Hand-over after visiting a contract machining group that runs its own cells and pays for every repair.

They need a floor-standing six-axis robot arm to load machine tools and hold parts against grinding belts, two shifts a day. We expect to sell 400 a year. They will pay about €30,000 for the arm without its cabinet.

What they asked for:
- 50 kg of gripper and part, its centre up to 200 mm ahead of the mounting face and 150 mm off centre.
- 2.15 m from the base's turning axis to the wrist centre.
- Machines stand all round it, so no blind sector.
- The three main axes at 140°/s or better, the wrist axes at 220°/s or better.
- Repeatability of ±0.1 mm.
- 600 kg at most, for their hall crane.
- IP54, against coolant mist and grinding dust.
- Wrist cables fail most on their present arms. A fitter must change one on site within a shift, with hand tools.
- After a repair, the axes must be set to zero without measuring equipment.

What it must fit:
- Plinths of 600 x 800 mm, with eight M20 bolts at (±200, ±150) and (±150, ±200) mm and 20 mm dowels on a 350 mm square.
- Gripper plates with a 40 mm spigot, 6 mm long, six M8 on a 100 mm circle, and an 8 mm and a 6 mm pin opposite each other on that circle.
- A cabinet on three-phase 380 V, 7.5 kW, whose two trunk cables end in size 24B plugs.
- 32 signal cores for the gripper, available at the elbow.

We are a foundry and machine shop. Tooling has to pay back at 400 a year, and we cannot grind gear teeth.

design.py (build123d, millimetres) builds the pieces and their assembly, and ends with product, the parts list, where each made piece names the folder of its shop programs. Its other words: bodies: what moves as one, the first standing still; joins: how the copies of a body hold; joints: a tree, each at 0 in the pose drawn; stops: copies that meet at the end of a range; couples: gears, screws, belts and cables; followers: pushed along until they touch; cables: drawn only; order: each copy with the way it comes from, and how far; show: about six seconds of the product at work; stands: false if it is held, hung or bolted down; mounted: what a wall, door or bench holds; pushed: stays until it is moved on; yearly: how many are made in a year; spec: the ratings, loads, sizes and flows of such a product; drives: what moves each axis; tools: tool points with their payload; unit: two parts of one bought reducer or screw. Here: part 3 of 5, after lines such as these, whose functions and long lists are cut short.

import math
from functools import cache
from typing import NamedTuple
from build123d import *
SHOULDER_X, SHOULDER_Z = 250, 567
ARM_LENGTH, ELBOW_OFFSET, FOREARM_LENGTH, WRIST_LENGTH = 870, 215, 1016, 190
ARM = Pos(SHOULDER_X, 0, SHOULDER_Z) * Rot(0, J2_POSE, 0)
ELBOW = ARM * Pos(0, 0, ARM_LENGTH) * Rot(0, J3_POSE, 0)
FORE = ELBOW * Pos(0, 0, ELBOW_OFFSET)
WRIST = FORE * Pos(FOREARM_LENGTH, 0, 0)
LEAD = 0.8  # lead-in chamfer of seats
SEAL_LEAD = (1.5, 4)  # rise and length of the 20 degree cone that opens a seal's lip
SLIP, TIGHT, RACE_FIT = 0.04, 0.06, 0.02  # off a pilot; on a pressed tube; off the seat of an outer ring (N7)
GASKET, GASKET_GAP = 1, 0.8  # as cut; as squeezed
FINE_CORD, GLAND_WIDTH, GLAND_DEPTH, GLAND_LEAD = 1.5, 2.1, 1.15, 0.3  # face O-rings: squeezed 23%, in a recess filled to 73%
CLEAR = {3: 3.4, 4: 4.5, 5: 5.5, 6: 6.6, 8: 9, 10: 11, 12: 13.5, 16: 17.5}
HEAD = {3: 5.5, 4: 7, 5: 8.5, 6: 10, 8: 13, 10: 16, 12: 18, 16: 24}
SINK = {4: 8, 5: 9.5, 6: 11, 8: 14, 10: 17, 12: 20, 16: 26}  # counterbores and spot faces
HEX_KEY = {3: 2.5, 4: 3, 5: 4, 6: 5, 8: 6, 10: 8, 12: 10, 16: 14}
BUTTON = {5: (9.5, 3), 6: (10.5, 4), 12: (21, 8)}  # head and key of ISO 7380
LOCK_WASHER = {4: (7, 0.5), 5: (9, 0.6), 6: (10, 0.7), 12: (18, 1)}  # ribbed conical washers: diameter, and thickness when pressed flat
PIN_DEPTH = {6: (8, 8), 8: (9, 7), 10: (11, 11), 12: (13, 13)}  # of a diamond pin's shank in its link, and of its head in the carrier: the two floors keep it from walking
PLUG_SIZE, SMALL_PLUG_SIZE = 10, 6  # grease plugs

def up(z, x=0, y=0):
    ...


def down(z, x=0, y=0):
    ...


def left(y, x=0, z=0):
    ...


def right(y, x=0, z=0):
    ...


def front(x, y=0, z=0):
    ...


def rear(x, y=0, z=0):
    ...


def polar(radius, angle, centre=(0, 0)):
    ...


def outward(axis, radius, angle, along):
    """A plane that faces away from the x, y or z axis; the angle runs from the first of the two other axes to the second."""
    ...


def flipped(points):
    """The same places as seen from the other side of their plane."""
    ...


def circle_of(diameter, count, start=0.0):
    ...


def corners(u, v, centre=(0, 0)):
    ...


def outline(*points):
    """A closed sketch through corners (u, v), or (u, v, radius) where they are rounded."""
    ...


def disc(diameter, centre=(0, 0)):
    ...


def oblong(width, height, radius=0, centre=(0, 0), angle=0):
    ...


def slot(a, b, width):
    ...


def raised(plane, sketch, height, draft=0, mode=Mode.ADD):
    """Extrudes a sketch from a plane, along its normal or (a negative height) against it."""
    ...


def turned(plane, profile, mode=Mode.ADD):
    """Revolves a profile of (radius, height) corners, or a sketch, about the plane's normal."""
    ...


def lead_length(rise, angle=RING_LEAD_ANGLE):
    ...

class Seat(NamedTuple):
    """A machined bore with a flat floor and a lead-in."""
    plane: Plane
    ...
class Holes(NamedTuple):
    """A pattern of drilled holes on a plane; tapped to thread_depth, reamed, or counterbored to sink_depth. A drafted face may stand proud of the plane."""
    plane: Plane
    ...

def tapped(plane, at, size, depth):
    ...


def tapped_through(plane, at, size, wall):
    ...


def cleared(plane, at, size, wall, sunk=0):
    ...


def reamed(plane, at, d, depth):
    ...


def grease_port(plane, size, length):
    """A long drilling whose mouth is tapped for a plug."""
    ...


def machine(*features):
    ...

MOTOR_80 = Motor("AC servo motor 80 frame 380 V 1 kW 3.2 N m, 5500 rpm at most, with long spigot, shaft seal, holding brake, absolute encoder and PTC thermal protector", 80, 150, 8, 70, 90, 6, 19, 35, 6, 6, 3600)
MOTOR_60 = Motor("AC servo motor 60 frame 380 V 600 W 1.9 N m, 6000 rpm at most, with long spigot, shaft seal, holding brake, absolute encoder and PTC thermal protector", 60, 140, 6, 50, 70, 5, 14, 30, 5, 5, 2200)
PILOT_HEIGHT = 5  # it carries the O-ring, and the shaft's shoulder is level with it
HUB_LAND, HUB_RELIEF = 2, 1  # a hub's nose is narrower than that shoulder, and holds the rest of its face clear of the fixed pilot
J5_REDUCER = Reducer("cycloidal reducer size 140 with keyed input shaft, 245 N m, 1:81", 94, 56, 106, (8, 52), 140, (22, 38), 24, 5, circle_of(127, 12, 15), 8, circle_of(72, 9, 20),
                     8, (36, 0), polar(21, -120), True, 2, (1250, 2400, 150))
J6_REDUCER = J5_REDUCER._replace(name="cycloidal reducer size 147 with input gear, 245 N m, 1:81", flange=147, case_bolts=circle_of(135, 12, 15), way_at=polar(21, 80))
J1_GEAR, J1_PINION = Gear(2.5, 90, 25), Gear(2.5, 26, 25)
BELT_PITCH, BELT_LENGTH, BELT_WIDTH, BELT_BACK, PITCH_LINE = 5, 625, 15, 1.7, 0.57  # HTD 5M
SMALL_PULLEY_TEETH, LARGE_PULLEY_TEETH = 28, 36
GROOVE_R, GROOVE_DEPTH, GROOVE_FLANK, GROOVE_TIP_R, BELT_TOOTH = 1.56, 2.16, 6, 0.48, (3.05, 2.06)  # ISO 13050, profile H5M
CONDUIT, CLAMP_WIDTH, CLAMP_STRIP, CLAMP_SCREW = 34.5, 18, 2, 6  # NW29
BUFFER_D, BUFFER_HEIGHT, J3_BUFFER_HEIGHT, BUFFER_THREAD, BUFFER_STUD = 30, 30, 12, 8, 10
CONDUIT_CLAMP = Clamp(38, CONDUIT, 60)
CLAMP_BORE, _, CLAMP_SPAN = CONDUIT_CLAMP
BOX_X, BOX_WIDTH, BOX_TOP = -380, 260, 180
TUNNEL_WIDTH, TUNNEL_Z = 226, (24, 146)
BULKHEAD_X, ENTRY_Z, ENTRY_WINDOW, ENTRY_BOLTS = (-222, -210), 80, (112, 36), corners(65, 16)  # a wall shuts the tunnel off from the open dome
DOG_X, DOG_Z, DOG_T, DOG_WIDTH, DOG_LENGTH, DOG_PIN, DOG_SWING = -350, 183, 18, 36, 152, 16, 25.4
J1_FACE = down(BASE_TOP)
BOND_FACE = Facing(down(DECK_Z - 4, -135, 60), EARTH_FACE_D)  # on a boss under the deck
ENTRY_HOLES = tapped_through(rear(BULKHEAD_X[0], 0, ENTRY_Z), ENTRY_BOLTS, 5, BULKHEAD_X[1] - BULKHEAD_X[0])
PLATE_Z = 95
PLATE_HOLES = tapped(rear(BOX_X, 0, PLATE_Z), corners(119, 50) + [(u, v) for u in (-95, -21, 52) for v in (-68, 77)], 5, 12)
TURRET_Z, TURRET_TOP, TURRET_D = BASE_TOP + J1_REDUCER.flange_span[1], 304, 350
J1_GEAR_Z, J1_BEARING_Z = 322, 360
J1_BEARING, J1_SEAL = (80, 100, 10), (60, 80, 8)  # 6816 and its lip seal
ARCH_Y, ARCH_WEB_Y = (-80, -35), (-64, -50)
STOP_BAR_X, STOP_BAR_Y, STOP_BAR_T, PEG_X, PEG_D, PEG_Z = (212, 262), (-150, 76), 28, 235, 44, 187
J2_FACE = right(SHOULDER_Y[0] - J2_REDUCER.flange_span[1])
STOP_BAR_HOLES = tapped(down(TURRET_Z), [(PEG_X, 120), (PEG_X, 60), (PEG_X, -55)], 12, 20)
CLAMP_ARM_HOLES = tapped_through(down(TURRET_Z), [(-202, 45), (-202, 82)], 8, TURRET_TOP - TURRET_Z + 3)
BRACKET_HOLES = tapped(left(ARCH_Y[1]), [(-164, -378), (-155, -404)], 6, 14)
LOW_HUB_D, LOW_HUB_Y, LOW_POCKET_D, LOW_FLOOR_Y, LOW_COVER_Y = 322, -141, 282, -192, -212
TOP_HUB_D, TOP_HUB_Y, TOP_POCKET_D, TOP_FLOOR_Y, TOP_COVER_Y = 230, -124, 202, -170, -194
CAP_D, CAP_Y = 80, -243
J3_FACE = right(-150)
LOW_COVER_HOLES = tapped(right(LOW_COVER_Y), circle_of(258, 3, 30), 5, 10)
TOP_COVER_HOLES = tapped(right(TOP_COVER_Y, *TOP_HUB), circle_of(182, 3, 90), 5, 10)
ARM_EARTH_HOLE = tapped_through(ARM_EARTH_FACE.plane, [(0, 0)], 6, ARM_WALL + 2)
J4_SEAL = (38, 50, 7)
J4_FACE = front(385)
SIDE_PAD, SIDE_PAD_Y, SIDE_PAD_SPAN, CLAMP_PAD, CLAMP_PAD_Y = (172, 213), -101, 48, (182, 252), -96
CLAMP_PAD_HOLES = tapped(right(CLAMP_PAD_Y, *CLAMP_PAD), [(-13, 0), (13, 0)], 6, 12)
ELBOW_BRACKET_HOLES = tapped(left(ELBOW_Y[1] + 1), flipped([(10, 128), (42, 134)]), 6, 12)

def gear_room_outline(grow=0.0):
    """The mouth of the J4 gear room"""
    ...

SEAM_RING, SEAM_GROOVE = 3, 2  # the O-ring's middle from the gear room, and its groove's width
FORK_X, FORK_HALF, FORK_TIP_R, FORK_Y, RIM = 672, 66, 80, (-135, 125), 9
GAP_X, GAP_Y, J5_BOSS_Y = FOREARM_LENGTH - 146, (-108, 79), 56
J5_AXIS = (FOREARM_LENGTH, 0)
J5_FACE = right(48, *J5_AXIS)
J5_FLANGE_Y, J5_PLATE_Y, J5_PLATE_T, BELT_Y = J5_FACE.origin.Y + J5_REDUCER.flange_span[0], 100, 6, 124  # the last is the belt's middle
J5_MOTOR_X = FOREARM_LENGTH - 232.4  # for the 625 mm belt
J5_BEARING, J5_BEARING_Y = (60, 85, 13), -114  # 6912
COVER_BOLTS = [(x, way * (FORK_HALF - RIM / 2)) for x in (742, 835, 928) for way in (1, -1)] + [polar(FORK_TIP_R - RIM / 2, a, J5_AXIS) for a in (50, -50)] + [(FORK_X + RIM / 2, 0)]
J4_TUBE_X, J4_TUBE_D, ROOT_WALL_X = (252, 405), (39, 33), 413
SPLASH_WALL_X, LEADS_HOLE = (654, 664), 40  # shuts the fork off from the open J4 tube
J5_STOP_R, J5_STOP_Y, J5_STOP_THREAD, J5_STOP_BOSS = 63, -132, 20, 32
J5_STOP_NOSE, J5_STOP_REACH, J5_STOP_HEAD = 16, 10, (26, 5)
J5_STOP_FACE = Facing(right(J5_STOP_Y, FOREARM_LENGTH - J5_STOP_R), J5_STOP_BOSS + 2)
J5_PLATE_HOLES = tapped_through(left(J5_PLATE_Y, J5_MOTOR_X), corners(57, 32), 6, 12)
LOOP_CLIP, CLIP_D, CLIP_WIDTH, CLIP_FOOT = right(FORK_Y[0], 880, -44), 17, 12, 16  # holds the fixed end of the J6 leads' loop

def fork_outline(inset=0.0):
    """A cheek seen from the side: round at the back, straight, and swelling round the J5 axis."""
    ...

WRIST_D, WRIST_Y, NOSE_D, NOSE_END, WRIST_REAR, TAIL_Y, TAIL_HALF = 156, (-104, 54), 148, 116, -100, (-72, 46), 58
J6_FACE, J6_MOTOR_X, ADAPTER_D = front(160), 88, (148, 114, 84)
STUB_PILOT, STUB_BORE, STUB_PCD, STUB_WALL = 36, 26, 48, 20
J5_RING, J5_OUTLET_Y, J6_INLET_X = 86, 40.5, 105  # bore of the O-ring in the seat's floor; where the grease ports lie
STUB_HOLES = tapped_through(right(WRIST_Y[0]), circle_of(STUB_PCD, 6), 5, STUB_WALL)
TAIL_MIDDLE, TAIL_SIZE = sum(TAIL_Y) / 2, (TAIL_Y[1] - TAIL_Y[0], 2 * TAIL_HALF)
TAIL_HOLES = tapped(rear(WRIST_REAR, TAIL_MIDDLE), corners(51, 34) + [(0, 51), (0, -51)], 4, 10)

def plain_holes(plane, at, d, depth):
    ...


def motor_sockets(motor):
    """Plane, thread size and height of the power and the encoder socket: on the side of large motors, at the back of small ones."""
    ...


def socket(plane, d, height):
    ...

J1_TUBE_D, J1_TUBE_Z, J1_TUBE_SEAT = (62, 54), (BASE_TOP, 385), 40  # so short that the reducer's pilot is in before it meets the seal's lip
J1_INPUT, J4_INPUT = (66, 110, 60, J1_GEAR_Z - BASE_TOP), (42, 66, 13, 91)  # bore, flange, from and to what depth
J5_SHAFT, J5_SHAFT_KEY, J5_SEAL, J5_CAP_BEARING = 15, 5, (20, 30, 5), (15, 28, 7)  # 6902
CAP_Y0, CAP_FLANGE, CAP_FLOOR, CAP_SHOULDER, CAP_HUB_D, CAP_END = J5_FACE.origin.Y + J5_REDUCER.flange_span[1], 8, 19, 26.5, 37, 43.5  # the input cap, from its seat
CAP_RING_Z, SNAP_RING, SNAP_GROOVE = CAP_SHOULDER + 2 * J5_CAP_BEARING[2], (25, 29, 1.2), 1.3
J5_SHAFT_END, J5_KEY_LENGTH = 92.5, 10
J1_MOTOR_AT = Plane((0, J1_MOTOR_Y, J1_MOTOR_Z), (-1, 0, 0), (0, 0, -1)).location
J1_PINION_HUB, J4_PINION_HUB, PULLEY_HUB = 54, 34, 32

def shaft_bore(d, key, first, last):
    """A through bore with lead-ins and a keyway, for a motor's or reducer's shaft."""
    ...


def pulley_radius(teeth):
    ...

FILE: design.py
def pulley_outline(teeth):
    """Each groove has a round floor, flared flanks and rounded tips; one is centred on +x."""
    outer, foot = pulley_radius(teeth), polar(GROOVE_R, 90 + GROOVE_FLANK)
    mouth = polar(GROOVE_DEPTH, GROOVE_FLANK, foot)
    with BuildSketch() as groove:
        with BuildLine():
            ThreePointArc(foot, (-GROOVE_R, 0), *flipped([foot]))
            Polyline(*flipped([foot, mouth]), mouth, foot)
        make_face()
    with BuildSketch() as sketch:
        Circle(outer)
        with PolarLocations(outer - GROOVE_DEPTH + GROOVE_R, teeth):
            add(groove.sketch, mode=Mode.SUBTRACT)
        fillet([v for v in sketch.vertices() if math.hypot(v.X, v.Y) > outer - 0.01], GROOVE_TIP_R)
    return sketch.sketch


# The motor's pulley alone guides the belt, between two flared flanges with 1.5 of room a side; the reducer's is plain and wider still.
SMALL_PULLEY_WIDTH, LARGE_PULLEY_WIDTH = BELT_WIDTH + 3, BELT_WIDTH + 5

PULLEY_RIM, PULLEY_FLANGE, PULLEY_FLARE = 3.5, 3, 12
SMALL_PULLEY_Z, LARGE_PULLEY_Y = BELT_Y - J5_PLATE_Y - SMALL_PULLEY_WIDTH / 2, BELT_Y - LARGE_PULLEY_WIDTH / 2
INNER_FLANGE_LENGTH = SMALL_PULLEY_Z - PILOT_HEIGHT  # its hub stands on the motor's shoulder
SHIM = (J5_SHAFT + 0.1, 21, 4)
BELL_D, BELL_DEPTH, LARGE_PULLEY_TOP = CAP_HUB_D + 4, CAP_Y0 + CAP_RING_Z + SHIM[2] - LARGE_PULLEY_Y, J5_FACE.origin.Y + J5_SHAFT_END + 0.5 - LARGE_PULLEY_Y


def make_motor_pulley():
    with BuildPart() as part:
        raised(Plane.XY, pulley_outline(SMALL_PULLEY_TEETH), SMALL_PULLEY_WIDTH)
        shaft_bore(MOTOR_80.shaft, MOTOR_80.key, 0, SMALL_PULLEY_WIDTH)
    return part.part


def flange_profile(length):
    """z = 0 lies on the pulley; what is longer than the flange is its hub."""
    outer = pulley_radius(SMALL_PULLEY_TEETH)
    nose = [(PULLEY_HUB / 2, length - HUB_RELIEF), (MOTOR_80.land / 2, length - HUB_RELIEF), (MOTOR_80.land / 2, length)]
    rim, hub = outer + PULLEY_RIM, [(PULLEY_HUB / 2, PULLEY_FLANGE), *nose] * (length > PULLEY_FLANGE)
    return [(outer, 0), (rim, PULLEY_RIM * math.tan(math.radians(PULLEY_FLARE))), (rim, PULLEY_FLANGE), *hub]


def make_pulley_flange(length):
    """The shaft's end screw clamps both flanges and the pulley between them."""
    with BuildPart() as part:
        turned(Plane.XY, [(0, 0), *flange_profile(length), (0, length)])
        shaft_bore(MOTOR_80.shaft, MOTOR_80.key, 0, length)
    return part.part


def make_inner_flange():
    return make_pulley_flange(INNER_FLANGE_LENGTH)


def make_outer_flange():
    return make_pulley_flange(PULLEY_FLANGE)


def make_reducer_pulley():
    with BuildPart() as part:
        raised(Plane.XY, pulley_outline(LARGE_PULLEY_TEETH), LARGE_PULLEY_WIDTH)
        raised(up(LARGE_PULLEY_WIDTH), disc(BELL_D + 8), LARGE_PULLEY_TOP - LARGE_PULLEY_WIDTH)
        raised(Plane.XY, disc(BELL_D), BELL_DEPTH, mode=Mode.SUBTRACT)
        shaft_bore(J5_SHAFT, J5_SHAFT_KEY, BELL_DEPTH, LARGE_PULLEY_TOP)
    return part.part


def belt_loop(grow):
    span, a, b = FOREARM_LENGTH - J5_MOTOR_X, pulley_radius(SMALL_PULLEY_TEETH) + grow, pulley_radius(LARGE_PULLEY_TEETH) + grow
    lean = 90 + math.degrees(math.asin((b - a) / span))
    with BuildSketch() as sketch:
        with BuildLine():
            ThreePointArc(polar(a, lean), (-a, 0), polar(a, -lean))
            Line(polar(a, -lean), polar(b, -lean, (span, 0)))
            ThreePointArc(polar(b, -lean, (span, 0)), (span + b, 0), polar(b, lean, (span, 0)))
            Line(polar(b, lean, (span, 0)), polar(a, lean))
        make_face()
    return sketch.sketch, [polar(a, lean), lean - 90]


def make_belt():
    """Its teeth are drawn on the two free spans only"""
    (inside, (start, slope)), outside = belt_loop(0), belt_loop(BELT_BACK)[0]
    teeth = [polar(BELT_PITCH * k, slope, polar(BELT_TOOTH[1] - BELT_TOOTH[0] / 2, slope - 90, start)) for k in range(3, 44)]
    with BuildSketch() as sketch:
        add(outside)
        add(inside, mode=Mode.SUBTRACT)
        with Locations(*teeth, *flipped(teeth)):
            Circle(BELT_TOOTH[0] / 2)
    with BuildPart() as part:
        raised(up(-BELT_WIDTH / 2), sketch.sketch, BELT_WIDTH)
    return part.part


# ================================================================ turned pieces
def chamfered(*points):
    """A profile whose corners (radius, height, size) are chamfered."""
    out = []
    for before, p, after in zip(points[-1:] + points[:-1], points, points[1:] + points[:1]):
        out += [tuple(Vector(p[:2]) + (Vector(q[:2]) - Vector(p[:2])).normalized() * p[2])[:2] for q in (before, after)] if len(p) > 2 else [p]
    return out


def tube_profile(sizes, length, seat_d, seat, track):
    """A cable tube: one end is pressed into its seat, the other is the track of a lip seal, with a cone that opens the lip."""
    outer, bore = sizes[0] / 2, sizes[1] / 2
    press = (seat_d + TIGHT) / 2
    return chamfered((bore, 0, 0.6), (press, 0, 0.6), (press, seat), (outer, seat), (outer, length - track), (seat_d / 2, length - track), (seat_d / 2, length - SEAL_LEAD[1]),
                     (seat_d / 2 - SEAL_LEAD[0], length), (bore, length, 0.3))


J1_TUBE = tube_profile(J1_TUBE_D, J1_TUBE_Z[1] - J1_TUBE_Z[0], J1_SEAL[0], J1_TUBE_SEAT, 18)
J4_TUBE = tube_profile(J4_TUBE_D, J4_TUBE_X[1] - J4_TUBE_X[0], J4_SEAL[0], J4_TUBE_X[1] - J4_FACE.origin.X, 26)


def bush_profile(tube, rim, bore):
    """A plastic bush for the mouth of a cable tube, which keeps the twisting leads off the steel; its flange stands on z = 0."""
    seat = (tube[1] + BUSH_TIGHT) / 2
    return chamfered((bore / 2, -BUSH_LENGTH, 0.8), (seat, -BUSH_LENGTH, 0.6), (seat, 0), (rim / 2, 0), (rim / 2, BUSH_FLANGE, 0.5), (bore / 2, BUSH_FLANGE, 2))


BUSH_LENGTH, BUSH_FLANGE, BUSH_TIGHT = 20, 4, 0.1
J1_BUSH_BORE, J4_BUSH_BORE = 48, 29  # J1's passes a connector module, 37 across its corners; J4's a 20 plug beside a 7 lead
J1_BUSH, J4_BUSH = bush_profile(J1_TUBE_D, J1_SEAL[0] - 2 * SEAL_LEAD[0], J1_BUSH_BORE), bush_profile(J4_TUBE_D, J4_SEAL[0] - 2 * SEAL_LEAD[0], J4_BUSH_BORE)


def make_turned(profile, *holes):
    with BuildPart() as part:
        turned(Plane.XY, profile)
        if holes:
            machine(*holes)
    return part.part


def make_j1_tube():
    return make_turned(J1_TUBE)


def make_j4_tube():
    return make_turned(J4_TUBE)


def make_j1_bush():
    return make_turned(J1_BUSH)


def make_j4_bush():
    return make_turned(J4_BUSH)


FLANGE_D, FLANGE_PCD, FLANGE_RECESS, FLANGE_TOP, FLANGE_SKIRT = 125, 100, (40, 8), WRIST_LENGTH - J6_FACE.origin.X, -20
FLANGE_OUTSIDE = chamfered((0, FLANGE_SKIRT), (FLANGE_D / 2 - SLIP / 2, FLANGE_SKIRT, 1), (FLANGE_D / 2 - SLIP / 2, FLANGE_TOP, 1.5), (0, FLANGE_TOP))[1:-1]
FLANGE_FRONT = chamfered((FLANGE_D / 2, FLANGE_TOP), (FLANGE_RECESS[0] / 2, FLANGE_TOP, LEAD), (FLANGE_RECESS[0] / 2, FLANGE_TOP - FLANGE_RECESS[1]), (0, FLANGE_TOP - FLANGE_RECESS[1]))[1:]
FLANGE_BACK = [(0, 4), (12, 4), (12, 0), (J6_REDUCER.carrier / 2, 0), (J6_REDUCER.carrier / 2, -6 + lead_length(LEAD)), (J6_REDUCER.carrier / 2 + LEAD, -6), (J6_REDUCER.case / 2 + 2, -6), (J6_REDUCER.case / 2 + 2, FLANGE_SKIRT)]
TOOL_HOLES = tapped(up(FLANGE_TOP), [p for k, p in enumerate(circle_of(FLANGE_PCD, 8, 90)) if k % 4], 8, 14)
TOOL_PINS = [reamed(up(FLANGE_TOP), [polar(FLANGE_PCD / 2, angle)], d, 12) for d, angle in ((8, 90), (6, 270))]  # unequal, so that a tool fits one way only
FLANGE_BOLTS = tapped(down(0), J6_REDUCER.output_bolts, 8, 17)
J6_DOWEL = reamed(down(0), [J6_REDUCER.dowel_at], J6_REDUCER.dowel, PIN_DEPTH[J6_REDUCER.dowel][0])
J6_WAY = Holes(down(0), flipped([J6_REDUCER.way_at]), J6_REDUCER.way, 6)
J6_OUTLET = grease_port(outward("z", FLANGE_D / 2, J6_REDUCER.way_angle, J6_WAY.depth), SMALL_PLUG_SIZE, FLANGE_D / 2 - math.hypot(*J6_REDUCER.way_at) + 1)


def make_tool_flange():
    return make_turned(FLANGE_OUTSIDE + FLANGE_FRONT + FLANGE_BACK, TOOL_HOLES, *TOOL_PINS, FLANGE_BOLTS, J6_DOWEL, J6_WAY, J6_OUTLET)


# J6 motor adapter: z = 0 is the motor's flange.
ADAPTER_TOP, ADAPTER_SEAT, ADAPTER_PLAY = J6_FACE.origin.X - J6_REDUCER.flange_span[1] - J6_MOTOR_X, NOSE_END - J6_MOTOR_X, 0.1
ADAPTER_OUTSIDE = chamfered((0, 0), (ADAPTER_D[2] / 2, 0, 0.6), (ADAPTER_D[2] / 2, 8), ((ADAPTER_D[1] - ADAPTER_PLAY) / 2, 8, 0.8), ((ADAPTER_D[1] - ADAPTER_PLAY) / 2, ADAPTER_SEAT), (ADAPTER_D[0] / 2, ADAPTER_SEAT, 0.5), (ADAPTER_D[0] / 2, ADAPTER_TOP, 0.5), (0, ADAPTER_TOP))[1:-1]
ADAPTER_INSIDE = [(J6_REDUCER.case / 2 + LEAD, ADAPTER_TOP), (J6_REDUCER.case / 2, ADAPTER_TOP - lead_length(LEAD)), (J6_REDUCER.case / 2, 14), (MOTOR_60.pilot / 2, 14)]
ADAPTER_MOUTH = chamfered((MOTOR_60.pilot / 2, 14), (MOTOR_60.pilot / 2, GLAND_DEPTH, GLAND_LEAD), (MOTOR_60.pilot / 2 + GLAND_WIDTH, GLAND_DEPTH), (MOTOR_60.pilot / 2 + GLAND_WIDTH, 0))[1:]  # takes the motor's O-ring
ADAPTER_BOLTS = cleared(up(ADAPTER_TOP), J6_REDUCER.case_bolts, 5, ADAPTER_TOP - ADAPTER_SEAT)
J6_MOTOR_HOLES = tapped(down(0), MOTOR_60.bolts, 5, 8)
# J6's grease comes in through the pilot, between the nose's O-ring and one in this groove
ADAPTER_RING_Z, ADAPTER_RING_R = 12, ADAPTER_D[1] / 2 - GLAND_DEPTH
ADAPTER_PORT = Holes(outward("z", ADAPTER_D[1] / 2, 180, J6_INLET_X - J6_MOTOR_X), [(0, 0)], 4, 6)


def make_j6_adapter():
    with BuildPart() as part:
        turned(Plane.XY, ADAPTER_OUTSIDE + ADAPTER_INSIDE + ADAPTER_MOUTH)
        turned(Plane.XY, oblong(2, GLAND_WIDTH, 0, (ADAPTER_RING_R + 1, ADAPTER_RING_Z)), Mode.SUBTRACT)
        machine(ADAPTER_BOLTS, J6_MOTOR_HOLES, ADAPTER_PORT)
    return part.part


# J5 input cap: z = 0 lies on the reducer's flange
CAP_BODY, CAP_WEB_D, CAP_SEAL_END = (ADAPTER_D[1], CAP_FLOOR + 7), 23, CAP_FLOOR + J5_SEAL[2]
CAP_OUTSIDE = chamfered((0, 0), (J5_REDUCER.flange / 2, 0, 0.5), (J5_REDUCER.flange / 2, CAP_FLANGE, 0.5), (CAP_BODY[0] / 2, CAP_FLANGE), (CAP_BODY[0] / 2, CAP_BODY[1], 1), (CAP_HUB_D / 2, CAP_BODY[1]), (CAP_HUB_D / 2, CAP_END, 0.5), (0, CAP_END))[1:-1]
CAP_SEAT_R = (J5_CAP_BEARING[1] - RACE_FIT) / 2
CAP_FRONT = [(CAP_SEAT_R + 0.5, CAP_END), (CAP_SEAT_R, CAP_END - 0.5), (CAP_SEAT_R, CAP_SHOULDER), (CAP_WEB_D / 2, CAP_SHOULDER)]
CAP_BACK = [(CAP_WEB_D / 2, CAP_SEAL_END), *chamfered((0, CAP_SEAL_END), (J5_SEAL[1] / 2, CAP_SEAL_END), (J5_SEAL[1] / 2, CAP_FLOOR, 0.5), (J5_REDUCER.case / 2, CAP_FLOOR))[1:],
            (J5_REDUCER.case / 2, lead_length(LEAD)), (J5_REDUCER.case / 2 + LEAD, 0)]
CAP_BOLTS = cleared(down(0), J5_REDUCER.case_bolts, 5, CAP_FLANGE)
J5_INLET = tapped_through(up(CAP_BODY[1]), [(43, 0)], SMALL_PLUG_SIZE, CAP_BODY[1] - CAP_FLOOR)  # ahead of the pulley


def make_j5_cap():
    with BuildPart() as part:
        turned(Plane.XY, CAP_OUTSIDE + CAP_FRONT + CAP_BACK)
        raised(up(CAP_RING_Z), disc(SNAP_RING[1]), SNAP_GROOVE, mode=Mode.SUBTRACT)
        machine(CAP_BOLTS, J5_INLET)
    return part.part


# J5 stub: z = 0 lies on the wrist body, and the J6 leads pass through it
STUB_SHOULDER = WRIST_Y[0] - J5_BEARING_Y + J5_BEARING[2]
STUB_COLLAR, STUB_TOP, STUB_PLAY = 66, STUB_SHOULDER + 5.5, 0.3  # it is tightened last, where the fork's bearing has centred it
STUB_OUTSIDE = chamfered((0, -10), ((STUB_PILOT - STUB_PLAY) / 2, -10, 0.6), ((STUB_PILOT - STUB_PLAY) / 2, 0), (J5_BEARING[0] / 2 + 0.005, 0, 0.6), (J5_BEARING[0] / 2 + 0.005, STUB_SHOULDER), (STUB_COLLAR / 2, STUB_SHOULDER), (STUB_COLLAR / 2, STUB_TOP, 0.5), (0, STUB_TOP))[1:-1]
STUB_INSIDE = [(STUB_BORE / 2 + 2, STUB_TOP), (STUB_BORE / 2, STUB_TOP - 2), (STUB_BORE / 2, -9), (STUB_BORE / 2 + 1, -10)]
STUB_BOLTS = cleared(up(STUB_TOP), STUB_HOLES.at, 5, STUB_TOP, STUB_TOP - STUB_SHOULDER)
GUIDE_HOLES = tapped(up(STUB_TOP), circle_of(STUB_PCD, 3, 90), 4, 8)


def make_j5_stub():
    return make_turned(STUB_OUTSIDE + STUB_INSIDE, STUB_BOLTS, GUIDE_HOLES)


# Lead guide: a drum on the stub, z = 0 on its face. J5 winds the J6 leads on its rim
J6_LEAD, GUIDE_FLOOR, GUIDE_HEIGHT, GUIDE_LID_T = 6, 5.5, 17, 2
GUIDE_CURL_AT, GUIDE_CURL_R = (19, 19), 22
GUIDE_TURN = -85  # at J5's zero the leads wrap the rim by 130 degrees
DRUM_R = math.hypot(*GUIDE_CURL_AT) + GUIDE_CURL_R  # to the leads' middle
# lead: its height on the guide, and the radius on which it dives into the stub
GUIDE_LEADS = {name: ((GUIDE_FLOOR + GUIDE_HEIGHT + side * J6_LEAD) / 2, dive) for name, side, dive in (("J6 encoder", -1, 19), ("J6 power", 1, 26))}
GUIDE_BOLTS = [polar(STUB_PCD / 2, math.degrees(math.atan2(v, u)) - GUIDE_TURN) for u, v in GUIDE_HOLES.at]


def make_lead_guide():
    rim, collar, bore, well = DRUM_R - J6_LEAD / 2, STUB_COLLAR / 2 + 0.2, STUB_BORE / 2, GUIDE_CURL_AT[0] + 0.5
    with BuildSketch() as channel:
        with BuildLine() as path:
            CenterArc(GUIDE_CURL_AT, GUIDE_CURL_R, -90, 180)
        SlotArc(path.edge(), J6_LEAD + 0.4)
    with BuildSketch() as walls:
        add(disc(2 * rim) - disc(2 * well))
        add(channel.sketch, mode=Mode.SUBTRACT)
        fillet(walls.vertices().sort_by(Axis.X)[-1], 1.5)
    with BuildPart() as part:
        turned(Plane.XY, [(bore, 0), (collar, 0), (collar, -2), (rim, -2), (rim, 1.5), (DRUM_R, 2.5), (DRUM_R, 4.5), (rim, GUIDE_FLOOR), (well, GUIDE_FLOOR), (bore, GUIDE_FLOOR - 1.7, 3)])
        raised(up(GUIDE_FLOOR), walls.sketch, GUIDE_HEIGHT - GUIDE_FLOOR)
        plain_holes(up(GUIDE_HEIGHT), GUIDE_BOLTS, CLEAR[4], GUIDE_HEIGHT)
    return part.part


def guide_lid_blank():
    return holed(disc(2 * (DRUM_R + J6_LEAD)), (CLEAR[4], GUIDE_BOLTS))


def make_guide_lid():
    return make_flat(guide_lid_blank(), GUIDE_LID_T)


# J5 stop pin: z = 0 is its shoulder
STOP_PIN_LENGTH, STOP_PIN_THREAD_END = WRIST_Y[0] - J5_STOP_Y + J5_STOP_REACH, J5_STOP_Y - GAP_Y[0]
STOP_PIN_RELIEF, STOP_PIN_KEY = (16.4, 4), (10, 6)  # diameter and width; across flats and depth
STOP_PIN_PILOT = (STOP_PIN_KEY[0] + 0.2, STOP_PIN_KEY[1] + 1.5)
STOP_PIN_OUTSIDE = chamfered((0, -STOP_PIN_LENGTH), (J5_STOP_NOSE / 2, -STOP_PIN_LENGTH, 0.5), (J5_STOP_NOSE / 2, STOP_PIN_THREAD_END), (J5_STOP_THREAD / 2, STOP_PIN_THREAD_END, 1.6), (J5_STOP_THREAD / 2, 0),
                             (J5_STOP_HEAD[0] / 2, 0), (J5_STOP_HEAD[0] / 2, J5_STOP_HEAD[1], 1), (0, J5_STOP_HEAD[1]))


def make_j5_stop_pin():
    head = up(J5_STOP_HEAD[1])
    with BuildPart() as part:
        turned(Plane.XY, STOP_PIN_OUTSIDE)
        raised(Plane.XY, disc(J5_STOP_HEAD[0]) - disc(STOP_PIN_RELIEF[0]), -STOP_PIN_RELIEF[1], mode=Mode.SUBTRACT)
        raised(head, disc(STOP_PIN_PILOT[0]), -STOP_PIN_PILOT[1], mode=Mode.SUBTRACT)
        with BuildSketch(head):
            RegularPolygon(STOP_PIN_KEY[0] / 2, 6, major_radius=False)
        extrude(amount=-STOP_PIN_KEY[1], mode=Mode.SUBTRACT)
    return part.part


# ================================================================ J1 stop
PEG_LENGTH, PEG_SINK, PEG_SPIGOT = TURRET_Z - STOP_BAR_T - PEG_Z, 23, (36, STOP_BAR_T - 1)  # the spigot takes the blow into the bar
PEG_OUTSIDE = chamfered((0, -PEG_SPIGOT[1]), ((PEG_SPIGOT[0] - SLIP) / 2, -PEG_SPIGOT[1], LEAD), ((PEG_SPIGOT[0] - SLIP) / 2, 0), (PEG_D / 2, 0, 0.5), (PEG_D / 2, PEG_LENGTH, 1.5), (0, PEG_LENGTH))[1:-1]
PEG_INSIDE = [(SINK[16] / 2, PEG_LENGTH), (SINK[16] / 2, PEG_LENGTH - PEG_SINK), (CLEAR[16] / 2, PEG_LENGTH - PEG_SINK), (CLEAR[16] / 2, -PEG_SPIGOT[1])]
STOP_BAR_CORNER = 8
STOP_BAR_BOLTS = cleared(up(STOP_BAR_T), STOP_BAR_HOLES.at, 12, STOP_BAR_T, 13)
PEG_SEAT = Seat(up(STOP_BAR_T, PEG_X), PEG_SPIGOT[0], STOP_BAR_T + 0.5)
DOG_EYE = reamed(up(DOG_T), [(0, 0)], DOG_PIN + 0.06, DOG_T + 2)


def make_stop_peg():
    return make_turned(PEG_OUTSIDE + PEG_INSIDE)


def stop_bar_outline():
    return outline(*[(x, -y, STOP_BAR_CORNER) for x, y in ((STOP_BAR_X[0], STOP_BAR_Y[0]), (STOP_BAR_X[1], STOP_BAR_Y[0]), (STOP_BAR_X[1], STOP_BAR_Y[1]), (STOP_BAR_X[0], STOP_BAR_Y[1]))])


def make_stop_bar():
    """z = 0 lies on the turret's underside."""
    with BuildPart() as part:
        raised(Plane.XY, stop_bar_outline(), STOP_BAR_T)
        machine(STOP_BAR_BOLTS, PEG_SEAT)
    return part.part


def stop_dog_blank():
    return slot((0, 0), (DOG_LENGTH, 0), DOG_WIDTH)


def make_stop_dog():
    with BuildPart() as part:
        raised(Plane.XY, stop_dog_blank(), DOG_T)
        machine(DOG_EYE)
    return part.part


# ================================================================ plates, brackets and gaskets
def holed(sketch, *patterns):
    """A blank with patterns of (diameter, places) cut out of it."""
    with BuildSketch() as blank:
        add(sketch)
        for d, at in patterns:
            with Locations(*at):
                Circle(d / 2, mode=Mode.SUBTRACT)
    return blank.sketch


def make_flat(sketch, thickness, *holes):
    with BuildPart() as part:
        raised(Plane.XY, sketch, thickness)
        if holes:
            machine(*holes)
    return part.part


# Connector plate, seen from behind: u is y, v runs down
PLATE_T, PLATE_SIZE, PLATE_MIDDLE = 4, (250, 166), PLATE_Z - sum(TUNNEL_Z) / 2
# The flat battery lid lies between the round socket and the two housings, and leaves a hand room at each.
HAN_U, HAN_CUTOUT, HAN_BOLTS = (19, 85), (35, 112), (16, 65)  # size 24B bulkhead housings
USER_U, USER_BODY, USER_SQUARE, USER_BOLTS = -98, 23, 31, corners(12.3, 12.3)  # D38999, shell 15
LID_AT, LID_SIZE, LID_T, LID_WINDOW, LID_BOLTS = (-46, PLATE_MIDDLE), (70, 124), 2, (54, 102), corners(29, 56)
BOARD_SIZE, BOARD_T, BOARD_BOLTS, STANDOFF = (48, 96), 1.6, corners(19, 43), 10
BOARD_OUTLET = (0, 41)
CELLS_AT, HOLDER_PEGS = ((-10, 20), (10, 20)), ((6, -2.75), (-6, -49.25))  # AA cell holders
PLATE_TAPS = [tapped_through(up(PLATE_T), [p for u in HAN_U for p in corners(*HAN_BOLTS, (u, PLATE_MIDDLE))] + corners(*LID_BOLTS[0], LID_AT), 4, PLATE_T),
              tapped_through(up(PLATE_T), corners(*USER_BOLTS[0], (USER_U, PLATE_MIDDLE)), 3, PLATE_T)]
STANDOFF_HOLES = reamed(up(LID_T), BOARD_BOLTS, 4.2, LID_T + 2)
PLATE_AT = rear(BOX_X - GASKET_GAP, 0, PLATE_Z).location


def connector_plate_blank():
    with BuildSketch() as blank:
        add(holed(oblong(*PLATE_SIZE, 4), (CLEAR[5], PLATE_HOLES.at), (USER_BODY + 0.5, [(USER_U, PLATE_MIDDLE)])))
        for u in HAN_U:
            add(oblong(*HAN_CUTOUT, 2, (u, PLATE_MIDDLE)), mode=Mode.SUBTRACT)
        add(oblong(*LID_WINDOW, 3, LID_AT), mode=Mode.SUBTRACT)
    return blank.sketch


def make_connector_plate():
    return make_flat(connector_plate_blank(), PLATE_T, *PLATE_TAPS)


def plate_gasket_blank():
    with BuildSketch() as blank:
        add(holed(oblong(*PLATE_SIZE, 4), (CLEAR[5], PLATE_HOLES.at)))
        add(oblong(TUNNEL_WIDTH, TUNNEL_Z[1] - TUNNEL_Z[0], 10, (0, PLATE_MIDDLE)), mode=Mode.SUBTRACT)
    return blank.sketch


def make_plate_gasket():
    return make_flat(plate_gasket_blank(), GASKET)


def battery_lid_blank():
    return holed(oblong(*LID_SIZE, 4), (CLEAR[4], LID_BOLTS))


def make_battery_lid():
    return make_flat(battery_lid_blank(), LID_T, STANDOFF_HOLES)


def lid_gasket_blank():
    with BuildSketch() as blank:
        add(battery_lid_blank())
        add(oblong(*LID_WINDOW, 3), mode=Mode.SUBTRACT)
    return blank.sketch


def make_lid_gasket():
    return make_flat(lid_gasket_blank(), GASKET)


def make_battery_board():
    pegs = [(x + u, y + v) for x, y in CELLS_AT for u, v in HOLDER_PEGS]
    return make_flat(holed(oblong(*BOARD_SIZE), (3.2, BOARD_BOLTS), (2.64, pegs)), BOARD_T)


HUB_COVER_T = 2


def shoulder_cover_blank():
    return holed(disc(LOW_POCKET_D - 4), (CAP_D + 4, [(0, 0)]), (CLEAR[5], LOW_COVER_HOLES.at))


def make_shoulder_cover():
    return make_flat(shoulder_cover_blank(), HUB_COVER_T)


def elbow_cover_blank():
    return holed(disc(TOP_POCKET_D - 4), (CLEAR[5], TOP_COVER_HOLES.at))


def make_elbow_cover():
    return make_flat(elbow_cover_blank(), HUB_COVER_T)


def cover_gasket_blank():
    with BuildSketch() as ring:
        add(holed(fork_outline(0.2), (4.2, COVER_BOLTS)))
        add(fork_outline(RIM + 1), mode=Mode.SUBTRACT)
    return ring.sketch


def make_cover_gasket():
    return make_flat(cover_gasket_blank(), GASKET)


TAIL_T = 3


def tail_cover_blank():
    return holed(oblong(*TAIL_SIZE, 14), (CLEAR[4], TAIL_HOLES.at))


def make_tail_cover():
    return make_flat(tail_cover_blank(), TAIL_T)


def tail_gasket_blank():
    with BuildSketch() as blank:
        add(tail_cover_blank())
        add(oblong(92, 90, 12), mode=Mode.SUBTRACT)
    return blank.sketch


def make_tail_gasket():
    return make_flat(tail_gasket_blank(), GASKET)


MOTOR_PLATE_SIZE, BELT_TAKE_UP, HOOK_HOLE = (134, 100), 2.5, (8, [(-57, 0)])
J5_MOTOR_HOLES = tapped_through(up(J5_PLATE_T), MOTOR_80.bolts, 6, J5_PLATE_T)


def motor_plate_blank():
    """A spring balance, hooked in the rear hole, draws it along its slots to tension the belt."""
    with BuildSketch() as blank:
        add(holed(oblong(*MOTOR_PLATE_SIZE, 20), (MOTOR_80.pilot + 0.3, [(0, 0)]), HOOK_HOLE))
        for u, v in J5_PLATE_HOLES.at:
            add(slot((u - BELT_TAKE_UP, v), (u + BELT_TAKE_UP, v), CLEAR[6]), mode=Mode.SUBTRACT)
    return blank.sketch


def make_motor_plate():
    return make_flat(motor_plate_blank(), J5_PLATE_T, J5_MOTOR_HOLES)


CLAMP_ARM_T, CLAMP_ARM_WIDTH, CLAMP_ARM_KNEE, TURRET_CLAMP = 8, 40, (-202, 160), (-48, 314)  # as seen from below
TURRET_CLAMP_AT = Pos(TURRET_CLAMP[0], -TURRET_CLAMP[1], TURRET_Z) * Rot(0, 0, -45)
CLAMP_ARM_TAPS = tapped_through(up(CLAMP_ARM_T), [polar(CLAMP_SPAN / 2, a, TURRET_CLAMP) for a in (135, -45)], CLAMP_SCREW, CLAMP_ARM_T)


def clamp_arm_blank():
    with BuildSketch() as blank:
        add(slot(CLAMP_ARM_HOLES.at[0], CLAMP_ARM_KNEE, CLAMP_ARM_WIDTH))
        add(slot(CLAMP_ARM_KNEE, TURRET_CLAMP, CLAMP_ARM_WIDTH))
        add(slot(*CLAMP_ARM_TAPS.at, CLAMP_ARM_WIDTH))
    return holed(blank.sketch, (CLEAR[8], CLAMP_ARM_HOLES.at))


def make_clamp_arm():
    return make_flat(clamp_arm_blank(), CLAMP_ARM_T, CLAMP_ARM_TAPS)


TURRET_BRACKET_T, BRACKET_CLAMP = 6, (-258, 400)
TURRET_BRACKET = ((-304, 414, 4), (-141, 416, 4), (-158, 366, 4), (-196, 366), (-196, 388), (-218, 388), (-246, 334, 4))
TURRET_BRACKET_TAPS = tapped_through(up(TURRET_BRACKET_T), [(BRACKET_CLAMP[0] + v, -BRACKET_CLAMP[1]) for _, v in CONDUIT_CLAMP.feet], CLAMP_SCREW, TURRET_BRACKET_T)
BRACKET_CLAMP_AT = Plane((BRACKET_CLAMP[0], ARCH_Y[1] + TURRET_BRACKET_T, BRACKET_CLAMP[1]), (0, 0, -1), (0, 1, 0)).location


def turret_bracket_blank():
    return holed(outline(*[(p[0], -p[1], *p[2:]) for p in TURRET_BRACKET]), (CLEAR[6], BRACKET_HOLES.at))


def make_turret_bracket():
    return make_flat(turret_bracket_blank(), TURRET_BRACKET_T, TURRET_BRACKET_TAPS)


class Fold(NamedTuple):
    """A flange, folded up along the edge from a to b of its parent, which lies to the left. Its blank has u along that edge and v outward."""
    a: tuple
    b: tuple
    angle: float
    blank: Sketch


SHEET_T, BEND_R = 6, 6


def fold_plane(plane, fold):
    """The underside of a flange; its x runs back along the edge, from b to a."""
    a, b = plane.from_local_coords(fold.a), plane.from_local_coords(fold.b)
    hinge = Axis(a + plane.z_dir * (BEND_R + SHEET_T), b - a)
    flat = Plane(b, (a - b).normalized(), plane.z_dir)
    return Plane(flat.location * Pos(0, 0, BEND_R + SHEET_T) * Rot(fold.angle, 0, 0) * Pos(0, 0, -BEND_R - SHEET_T)), hinge, flat


def folded(plane, blank, folds):
    raised(plane, blank, SHEET_T)
    for fold in folds:
        flange, hinge, flat = fold_plane(plane, fold)
        length = math.dist(fold.a, fold.b)
        revolve(flat.location * Plane.XZ.location * oblong(length, SHEET_T, 0, (length / 2, SHEET_T / 2)), Axis(hinge.position, -hinge.direction), fold.angle)
        raised(flange, fold.blank, SHEET_T)


# Elbow bracket: its rear wall, with u along y and v up; the roof, a skirt and the side tab fold forward from it.
ELBOW_BRACKET_AT, BRACKET_WALL, ROOF_LENGTH = front(-40, -60, 208), (70, 72), 140
ELBOW_SOCKET, JUNCTION_BOLTS = (33, 37), [(8, 37), (58, 37)]
JUNCTION_CLEARS = cleared(down(0), flipped(JUNCTION_BOLTS), 5, SHEET_T)
TAB_EARTH_HOLE = tapped_through(front(BRACKET_WALL[0] + BEND_R + SHEET_T, -38, 48), [(0, 0)], 6, SHEET_T)  # masked from the powder
ELBOW_SOCKET_TAPS = tapped_through(down(0), flipped(corners(*USER_BOLTS[0], ELBOW_SOCKET)), 3, SHEET_T)


def elbow_bracket_parts():
    (width, height), tab_x, tab_z = BRACKET_WALL, ELBOW_BRACKET_AT.origin.X + BEND_R + SHEET_T, ELBOW_BRACKET_AT.origin.Z + BRACKET_WALL[1]
    span = width - 4
    wall = holed(outline((0, 0), (span, 0), (span, 4), (width, 4), (width, height - 4), (span, height - 4), (span, height), (0, height)), (USER_BODY + 0.5, [ELBOW_SOCKET]))
    roof = Fold((span, height), (0, height), 90, outline((0, 0), (span, 0), (span, ROOF_LENGTH, 6), (0, ROOF_LENGTH, 6)))
    skirt = Fold((0, 0), (span, 0), 45, outline((0, 0), (span, 0), (span, 42, 5), (0, 42, 5)))
    on_tab = lambda x, z: (tab_z - 4 - z, x - tab_x)
    tab = holed(outline((0, 0), (height - 8, 0), (height - 8, 8), on_tab(-6, 116) + (6,), on_tab(56, 122) + (6,), on_tab(56, 150) + (6,), on_tab(-8, 214), (0, 26, 5)), (CLEAR[6], [on_tab(x, -z) for x, z in ELBOW_BRACKET_HOLES.at]))
    return wall, (Fold((width, 4), (width, height - 4), 90, tab), roof, skirt)


def make_elbow_bracket():
    with BuildPart() as part:
        folded(Plane.XY, *elbow_bracket_parts())
        machine(ELBOW_SOCKET_TAPS, JUNCTION_CLEARS, TAB_EARTH_HOLE)
    return part.part


# Clamp bracket on the barrel: an upright leg on its pad, and a shelf that rises outward.
CLAMP_BRACKET_AT, SHELF_ANGLE, SHELF_CLAMP = right(CLAMP_PAD_Y, *CLAMP_PAD), 74, (-6, 52)
SHELF_FEET = [polar(CLAMP_SPAN / 2, a, SHELF_CLAMP) for a in (-45, 135)]


def clamp_bracket_parts():
    leg = outline((-24, -18, 4), (24, -18, 4), (24, 12), (-24, 12))
    shelf = outline((0, 0), (48, 0), (48, 26, 8), (-14, 86, 10), (-34, 86, 10), (-42, 68, 10), (0, 18))
    return leg, (Fold((24, 12), (-24, 12), SHELF_ANGLE, shelf),)


SHELF = fold_plane(Plane.XY, clamp_bracket_parts()[1][0])[0]
LEG_BOLTS = cleared(down(0), CLAMP_PAD_HOLES.at, 6, SHEET_T)
SHELF_TAPS = tapped_through(SHELF.offset(SHEET_T), SHELF_FEET, CLAMP_SCREW, SHEET_T)
ELBOW_CLAMP_AT = ELBOW * CLAMP_BRACKET_AT.location * SHELF.location * Pos(*SHELF_CLAMP) * Rot(0, 0, -135) * Rot(180, 0, 0)


def make_clamp_bracket():
    with BuildPart() as part:
        folded(Plane.XY, *clamp_bracket_parts())
        machine(LEG_BOLTS, SHELF_TAPS)
    return part.part

# ================================================================ bought standard parts
@cache
def make_screw(size, length, button=False, locked=False):
    """ISO 4762, or ISO 7380; the head, or the locking washer that is captive under it, bears on z = 0."""
    (across, key), height = (BUTTON[size], 0.55 * size) if button else ((HEAD[size], HEX_KEY[size]), size)
    r, head = size / 2, across / 2
    crown = [(head, 0.15 * height), (0.9 * head, 0.4 * height), (0.42 * head, height)] if button else [(head, 0.9 * height), (head - 0.1 * height, height)]
    washer, lift = LOCK_WASHER[size] if locked else (0, 0)
    with BuildPart() as part:
        turned(up(lift), [(0, -length), (r - 0.6, -length), (r, 0.6 - length), (r, 0), (head, 0), *crown, (0, height)])
        if locked:
            raised(Plane.XY, disc(washer), lift)
        with BuildSketch(up(lift + height)):
            RegularPolygon(key / 2, 6, major_radius=False)
        extrude(amount=-0.55 * height, mode=Mode.SUBTRACT)
    return part.part


def make_ring(bore, outside, width):
    return make_turned([(bore / 2, 0), (outside / 2, 0), (outside / 2, width), (bore / 2, width)])


def make_snap_ring():
    bore, outside, thickness = SNAP_RING
    return make_flat(disc(outside) - disc(bore) - oblong(bore, 5, 0, (bore / 2, 0)), thickness)


def make_dowel(d, length):
    return make_turned(chamfered((0, 0), (d / 2, 0, 0.1 * d), (d / 2, length, 0.1 * d), (0, length)))


def make_diamond_pin(d, length):
    """A round shank, ground to r6, and a head, ground to g6, that keeps two lands, toward +y and -y, and is relieved along x"""
    land, reach, over, under = d / 10, 0.4 * d, 0.025, 0.012
    with BuildSketch() as relief:
        Rectangle(2 * d, 2 * d)
        add(outline((reach, 0), (land, d / 2), (-land, d / 2), (-reach, 0), (-land, -d / 2), (land, -d / 2)) & disc(d - under), mode=Mode.SUBTRACT)
    with BuildPart() as part:
        turned(Plane.XY, chamfered((0, 0), ((d + over) / 2, 0, 0.6), ((d + over) / 2, length, 0.6), (0, length)))
        raised(up(length / 2), relief.sketch, length / 2, mode=Mode.SUBTRACT)
    return part.part


def make_o_ring(bore, cord):
    with BuildPart() as part:
        Torus((bore + cord) / 2, cord / 2)
    return part.part


def make_seam_ring():
    """An O-ring as it lies in the gear cover's groove"""
    path = gear_room_outline(SEAM_RING).face().outer_wire()
    with BuildPart() as part:
        sweep(Plane(path @ 0, z_dir=path % 0).location * disc(FINE_CORD), path)
    return part.part


def make_lip_seal(bore, outside, width):
    r, outer = bore / 2, outside / 2
    return make_turned([(outer - 0.4, 0), (outer, 0.4), (outer, width), (r + 1, width), (r, 0.45 * width), (r + 0.8, 0.25 * width), (r + 2.2, 0.3 * width), (r + 2.4, width - 1.6), (outer - 1.6, width - 1.6), (outer - 1.6, 0)])


def make_bearing(sizes, inner):
    """One ring of a sealed deep-groove ball bearing; the outer one carries balls and seals."""
    bore, outside, width = sizes
    split_at = bore + 0.3 * (outside - bore)
    if inner:
        return make_ring(bore, split_at, width)
    r, face = split_at / 2 + 0.03, outside / 2 - 0.15 * (outside - bore)
    return make_turned([(r, 0.4), (face, 0.4), (face, 0), (outside / 2, 0), (outside / 2, width), (face, width), (face, width - 0.4), (r, width - 0.4)])


def make_grease_plug(size):
    """A set screw, ISO 4026, as long as it is thick; z = 0 is its outer face."""
    with BuildPart() as part:
        turned(Plane.XY, [(0, -size), (size / 2 - 0.6, -size), (size / 2, 0.6 - size), (size / 2, 0), (0, 0)])
        with BuildSketch():
            RegularPolygon(size / 4, 6, major_radius=False)
        extrude(amount=-0.4 * size, mode=Mode.SUBTRACT)
    return part.part


def make_buffer(height):
    return make_turned([(0, -BUFFER_STUD), (BUFFER_THREAD / 2, -BUFFER_STUD), (BUFFER_THREAD / 2, 0), (BUFFER_D / 2, 0), (BUFFER_D / 2, height, 3), (0, height)])


DOG_WASHER, DOG_PLAY = (DOG_PIN + 0.1, 22, 1.5), 0.5  # the washer is picked to suit the dog's plate


def make_dog_pivot():
    """Shoulder screw, ISO 7379; z = 0 is the shoulder."""
    top = DOG_WASHER[2] + DOG_T + DOG_PLAY
    with BuildPart() as part:
        turned(Plane.XY, [(0, -17), (5.4, -17), (6, -16.4), (6, 0), (DOG_PIN / 2, 0), (DOG_PIN / 2, top), (12, top), (12, top + 10), (11, top + 11), (0, top + 11)])
        with BuildSketch(up(top + 11)):
            RegularPolygon(4, 6, major_radius=False)
        extrude(amount=-6, mode=Mode.SUBTRACT)
    return part.part


def make_clamp(clamp):
    r, t, foot = clamp.bore / 2, CLAMP_STRIP, clamp.span / 2 + 8
    with BuildSketch() as strip:
        add(disc(2 * (r + t), (0, r)))
        add(oblong(2 * foot, t, 0, (0, t / 2)))
        add(oblong(2 * (r - 3), r, 0, (0, r / 2)))
        add(disc(clamp.grip, (0, r)), mode=Mode.SUBTRACT)
        add(oblong(2, 2 * r), mode=Mode.SUBTRACT)
        add(oblong(2 * foot, 10, 0, (0, -5)), mode=Mode.SUBTRACT)
    with BuildPart() as part:
        raised(front(-CLAMP_WIDTH / 2), strip.sketch, CLAMP_WIDTH)
        plain_holes(up(t), clamp.feet, CLEAR[CLAMP_SCREW], t)
    return part.part


def make_loop_clip():
    """A P-clip whose rubber lining closes on two leads, one over the other; they run along its x."""
    r = CLIP_D / 2
    with BuildSketch() as strip:
        add(disc(CLIP_D, (0, r)))
        add(oblong(CLIP_FOOT + 6, CLAMP_STRIP, 0, (CLIP_FOOT / 2 + 3, CLAMP_STRIP / 2)))
        add(slot((0, r - J6_LEAD / 2), (0, r + J6_LEAD / 2), J6_LEAD), mode=Mode.SUBTRACT)
    with BuildPart() as part:
        raised(front(-CLIP_WIDTH / 2), strip.sketch, CLIP_WIDTH)
        plain_holes(up(CLAMP_STRIP), [(0, CLIP_FOOT)], CLEAR[5], CLAMP_STRIP)
    return part.part


HAN_FLANGE, HAN_SIZE, HAN_HEIGHT, HAN_DEPTH = 3.5, (43, 140), 29, 36
HAN_LEVER, HAN_LEVER_AT = (57, 24, 12), 44  # width over it, length and height; its middle from the housing's


def make_bulkhead_connector():
    """Size 24B housing with its insert, two locking levers and backshell; z = 0 lies on its gasket."""
    with BuildPart() as part:
        raised(Plane.XY, oblong(*HAN_SIZE, 4), HAN_FLANGE)
        raised(Plane.XY, oblong(HAN_SIZE[0], 120, 5), HAN_HEIGHT)
        raised(Plane.XY, oblong(HAN_CUTOUT[0] - 1, HAN_CUTOUT[1] - 1, 3), -HAN_DEPTH)
        for way in (1, -1):
            raised(up(HAN_HEIGHT - 3, 0, way * HAN_LEVER_AT), oblong(*HAN_LEVER[:2], 2), -HAN_LEVER[2])
        raised(up(HAN_HEIGHT), oblong(34, 107, 2), -16, mode=Mode.SUBTRACT)
        raised(up(HAN_HEIGHT - 16), oblong(27, 99, 2), 12)
        plain_holes(up(HAN_FLANGE), corners(*HAN_BOLTS), CLEAR[4], HAN_FLANGE)
    return part.part


def make_connector_gasket():
    return make_flat(holed(oblong(*HAN_SIZE, 4) - oblong(*HAN_CUTOUT, 2), (4.2, corners(*HAN_BOLTS))), GASKET)


USER_FLANGE, USER_DEPTH = 2.5, 16


def make_user_socket():
    with BuildPart() as part:
        raised(Plane.XY, oblong(USER_SQUARE, USER_SQUARE, 2), USER_FLANGE)
        turned(Plane.XY, [(0, -USER_DEPTH), (USER_BODY / 2, -USER_DEPTH), (USER_BODY / 2, 16), (USER_BODY / 2 - 1.5, 16), (USER_BODY / 2 - 1.5, 6), (0, 6)])
        plain_holes(up(USER_FLANGE), USER_BOLTS, CLEAR[3], USER_FLANGE)
    return part.part


def make_socket_gasket():
    return make_flat(holed(oblong(USER_SQUARE, USER_SQUARE, 2), (USER_BODY, [(0, 0)]), (3.2, USER_BOLTS)), GASKET)


JUNCTION_SIZE, JUNCTION_WALL = (66, 58, 66), 3
JUNCTION_HOLES = tapped(down(0), [(u - ELBOW_SOCKET[0], 0) for u, _ in JUNCTION_BOLTS], 5, 10)
JUNCTION_SEAT = ELBOW * ELBOW_BRACKET_AT.location * Pos(*ELBOW_SOCKET, SHEET_T)
JUNCTION_AT = JUNCTION_SEAT * Pos(0, 0, GASKET_GAP)
JUNCTION_GLAND, GLAND_LENGTH = Plane((-20, 0, 38), z_dir=(-0.8, 0.2, 0.55)), 38
OUTLET_WALL, OUTLET_HEIGHT = 3, 4
# lead: its diameter, and where it leaves the box
OUTLETS = {name: (d, front(JUNCTION_SIZE[0] / 2, v, w)) for name, d, v, w in (("earth", 4, -17, 41), ("J3 power", 10, -1, 41), ("J3 encoder", 7, 16, 41), ("J4 power", 7, -14, 57), ("J4 encoder", 6, 2, 57))}
WRIST_LEADS = {"J5 power": 7, "J5 encoder": 6, "J6 power": J6_LEAD, "J6 encoder": J6_LEAD}
J4_LEADS = {"J5 power": (5, -5), "J5 encoder": (5, 5), "J6 power": (-5, -5), "J6 encoder": (-5, 5)}  # y and z in the J4 tube
# The wrist's leads plug into the box's front, in the order in which they lie in the tube: plane, thread and height of each socket
WRIST_SOCKETS = {name: (up(JUNCTION_SIZE[2], math.copysign(17, y), math.copysign(16, z)), *motor_sockets(MOTOR_80)["encoder" in name][1:]) for name, (y, z) in J4_LEADS.items()}


def make_junction_box():
    """The main harness ends in it: its halves close round the conduit, five tails and four sockets. The halves are drawn as one"""
    with BuildPart() as part:
        raised(Plane.XY, oblong(*JUNCTION_SIZE[:2], 5), JUNCTION_SIZE[2])
        turned(JUNCTION_GLAND, [(0, 0), (20, 0), (20, GLAND_LENGTH - 2), (18, GLAND_LENGTH), (0, GLAND_LENGTH)])
        for wrist_socket in WRIST_SOCKETS.values():
            socket(*wrist_socket)
        raised(up(JUNCTION_WALL), oblong(JUNCTION_SIZE[0] - 2 * JUNCTION_WALL, JUNCTION_SIZE[1] - 2 * JUNCTION_WALL, 3), JUNCTION_SIZE[2] - 2 * JUNCTION_WALL, mode=Mode.SUBTRACT)
        raised(Plane.XY, disc(USER_BODY + 2), JUNCTION_WALL, mode=Mode.SUBTRACT)
        raised(JUNCTION_GLAND, disc(CONDUIT - 6), GLAND_LENGTH, mode=Mode.SUBTRACT)
        for at in JUNCTION_HOLES.at:
            raised(Plane.XY, disc(12, at), 16)
        for d, plane in OUTLETS.values():
            raised(plane, disc(d + 2 * OUTLET_WALL), OUTLET_HEIGHT)
            raised(plane.offset(OUTLET_HEIGHT), disc(d), -OUTLET_HEIGHT - JUNCTION_WALL, mode=Mode.SUBTRACT)
        machine(JUNCTION_HOLES)
    return part.part


def junction_gasket_blank():
    return holed(oblong(*JUNCTION_SIZE[:2], 5), (USER_BODY + 2, [(0, 0)]), (CLEAR[5], JUNCTION_HOLES.at))


def make_junction_gasket():
    return make_flat(junction_gasket_blank(), GASKET)


ENTRY_SIZE, ENTRY_T = (147, 58), 17
# lead: its diameter, its place in the entry frame, and its place in the J1 tube
J1_LEADS = {"bundle": (26, (18, 0), (0, -8)), "J1 power": (14, (-16, 7), (-7.2, 11)), "J2 power": (14, (-34, -7), (7.2, 11)), "J1 encoder": (7, (40, 9), (-16, 1)), "J2 encoder": (7, (40, -9), (16, 1))}
EARTH_ENTRY = (4, (50, 0))


def make_entry_frame():
    """A split frame, size 24B, whose rubber inserts seal and grip the leads; z = 0 is the face of its foam gasket."""
    leads = [(d, [at]) for d, at, *_ in (*J1_LEADS.values(), EARTH_ENTRY)]
    return make_flat(holed(oblong(*ENTRY_SIZE, 5), (CLEAR[5], ENTRY_BOLTS), *leads), ENTRY_T)


LUG_T, LUG_LENGTH, LUG_BARREL, EARTH_WASHER = 1, 22, 6, (6.4, 11, 0.7)
GROMMET_T, STUB_LEADS = 8, {name: (GUIDE_CURL_AT[0] - dive, GUIDE_CURL_AT[1] - GUIDE_CURL_R) for name, (_, dive) in GUIDE_LEADS.items()}


def make_earth_lug():
    """Crimped ring terminal, DIN 46234 6-6."""
    with BuildPart() as part:
        raised(Plane.XY, holed(slot((0, 0), (8, 0), 11), (6.5, [(0, 0)])), LUG_T)
        raised(front(LUG_LENGTH, 0, LUG_BARREL / 2 + 0.1), disc(LUG_BARREL), 10 - LUG_LENGTH)
    return part.part


def make_grommet():
    return make_flat(holed(disc(STUB_BORE + 0.6), (J6_LEAD, list(STUB_LEADS.values()))), GROMMET_T)


def make_fork_grommet():
    """A split plug for the forearm's splash wall; its flange stands on z = 0."""
    with BuildPart() as part:
        raised(Plane.XY, disc(LEADS_HOLE + 1.5), SPLASH_WALL_X[0] - SPLASH_WALL_X[1])
        raised(Plane.XY, disc(LEADS_HOLE + 10), 3)
        for name, at in J4_LEADS.items():
            plain_holes(up(3), [at], WRIST_LEADS[name], 15)
    return part.part


def make_standoff():
    return make_ring(3, 4.2, STANDOFF)


# ================================================================ where everything sits
J1_AT, J2_AT, J3_AT = J1_FACE.location, Pos(SHOULDER_X, 0, SHOULDER_Z) * J2_FACE.location, ELBOW * J3_FACE.location
J2_OUT, J3_OUT = ARM * J2_FACE.location, ARM * Pos(0, 0, ARM_LENGTH) * J3_FACE.location
J4_AT, J5_AT, J6_AT = FORE * J4_FACE.location, FORE * J5_FACE.location, WRIST * J6_FACE.location
J1_GEAR_AT, J4_GEAR_AT = Pos(0, 0, J1_GEAR_Z), J4_AT * down(-J4_INPUT[3]).location
J1_ROTOR_AT = J1_MOTOR_AT * Rot(0, 0, 180 / J1_PINION.teeth)
CAP_AT, STUB_AT, BIG_PULLEY_AT = FORE * left(CAP_Y0, *J5_AXIS).location, WRIST * right(WRIST_Y[0]).location, FORE * left(LARGE_PULLEY_Y, *J5_AXIS).location
GUIDE_AT, STOP_PIN_AT = STUB_AT * Pos(0, 0, STUB_TOP) * Rot(0, 0, GUIDE_TURN), FORE * J5_STOP_FACE.plane.location
STOP_BAR_AT, PEG_AT, DOG_AT = down(TURRET_Z).location, down(TURRET_Z - STOP_BAR_T, PEG_X).location, Pos(DOG_X, 0, DOG_Z)
EARTH_SEATS = [BOND_FACE.plane.location * Rot(0, 0, 180), ARM * ARM_EARTH_HOLE.plane.location * Rot(0, 0, -60), ELBOW * ELBOW_BRACKET_AT.location * TAB_EARTH_HOLE.plane.location]
EARTH_AT = [seat * Pos(0, 0, EARTH_WASHER[2]) for seat in EARTH_SEATS]
ENTRY_AT, FORK_GROMMET_AT = ENTRY_HOLES.plane.location, FORE * front(SPLASH_WALL_X[1]).location
J1_BUSHES = [down(J1_TUBE_Z[0]).location, up(J1_TUBE_Z[1]).location]
J4_BUSHES = [FORE * rear(J4_TUBE_X[0]).location, FORE * front(J4_TUBE_X[1]).location]
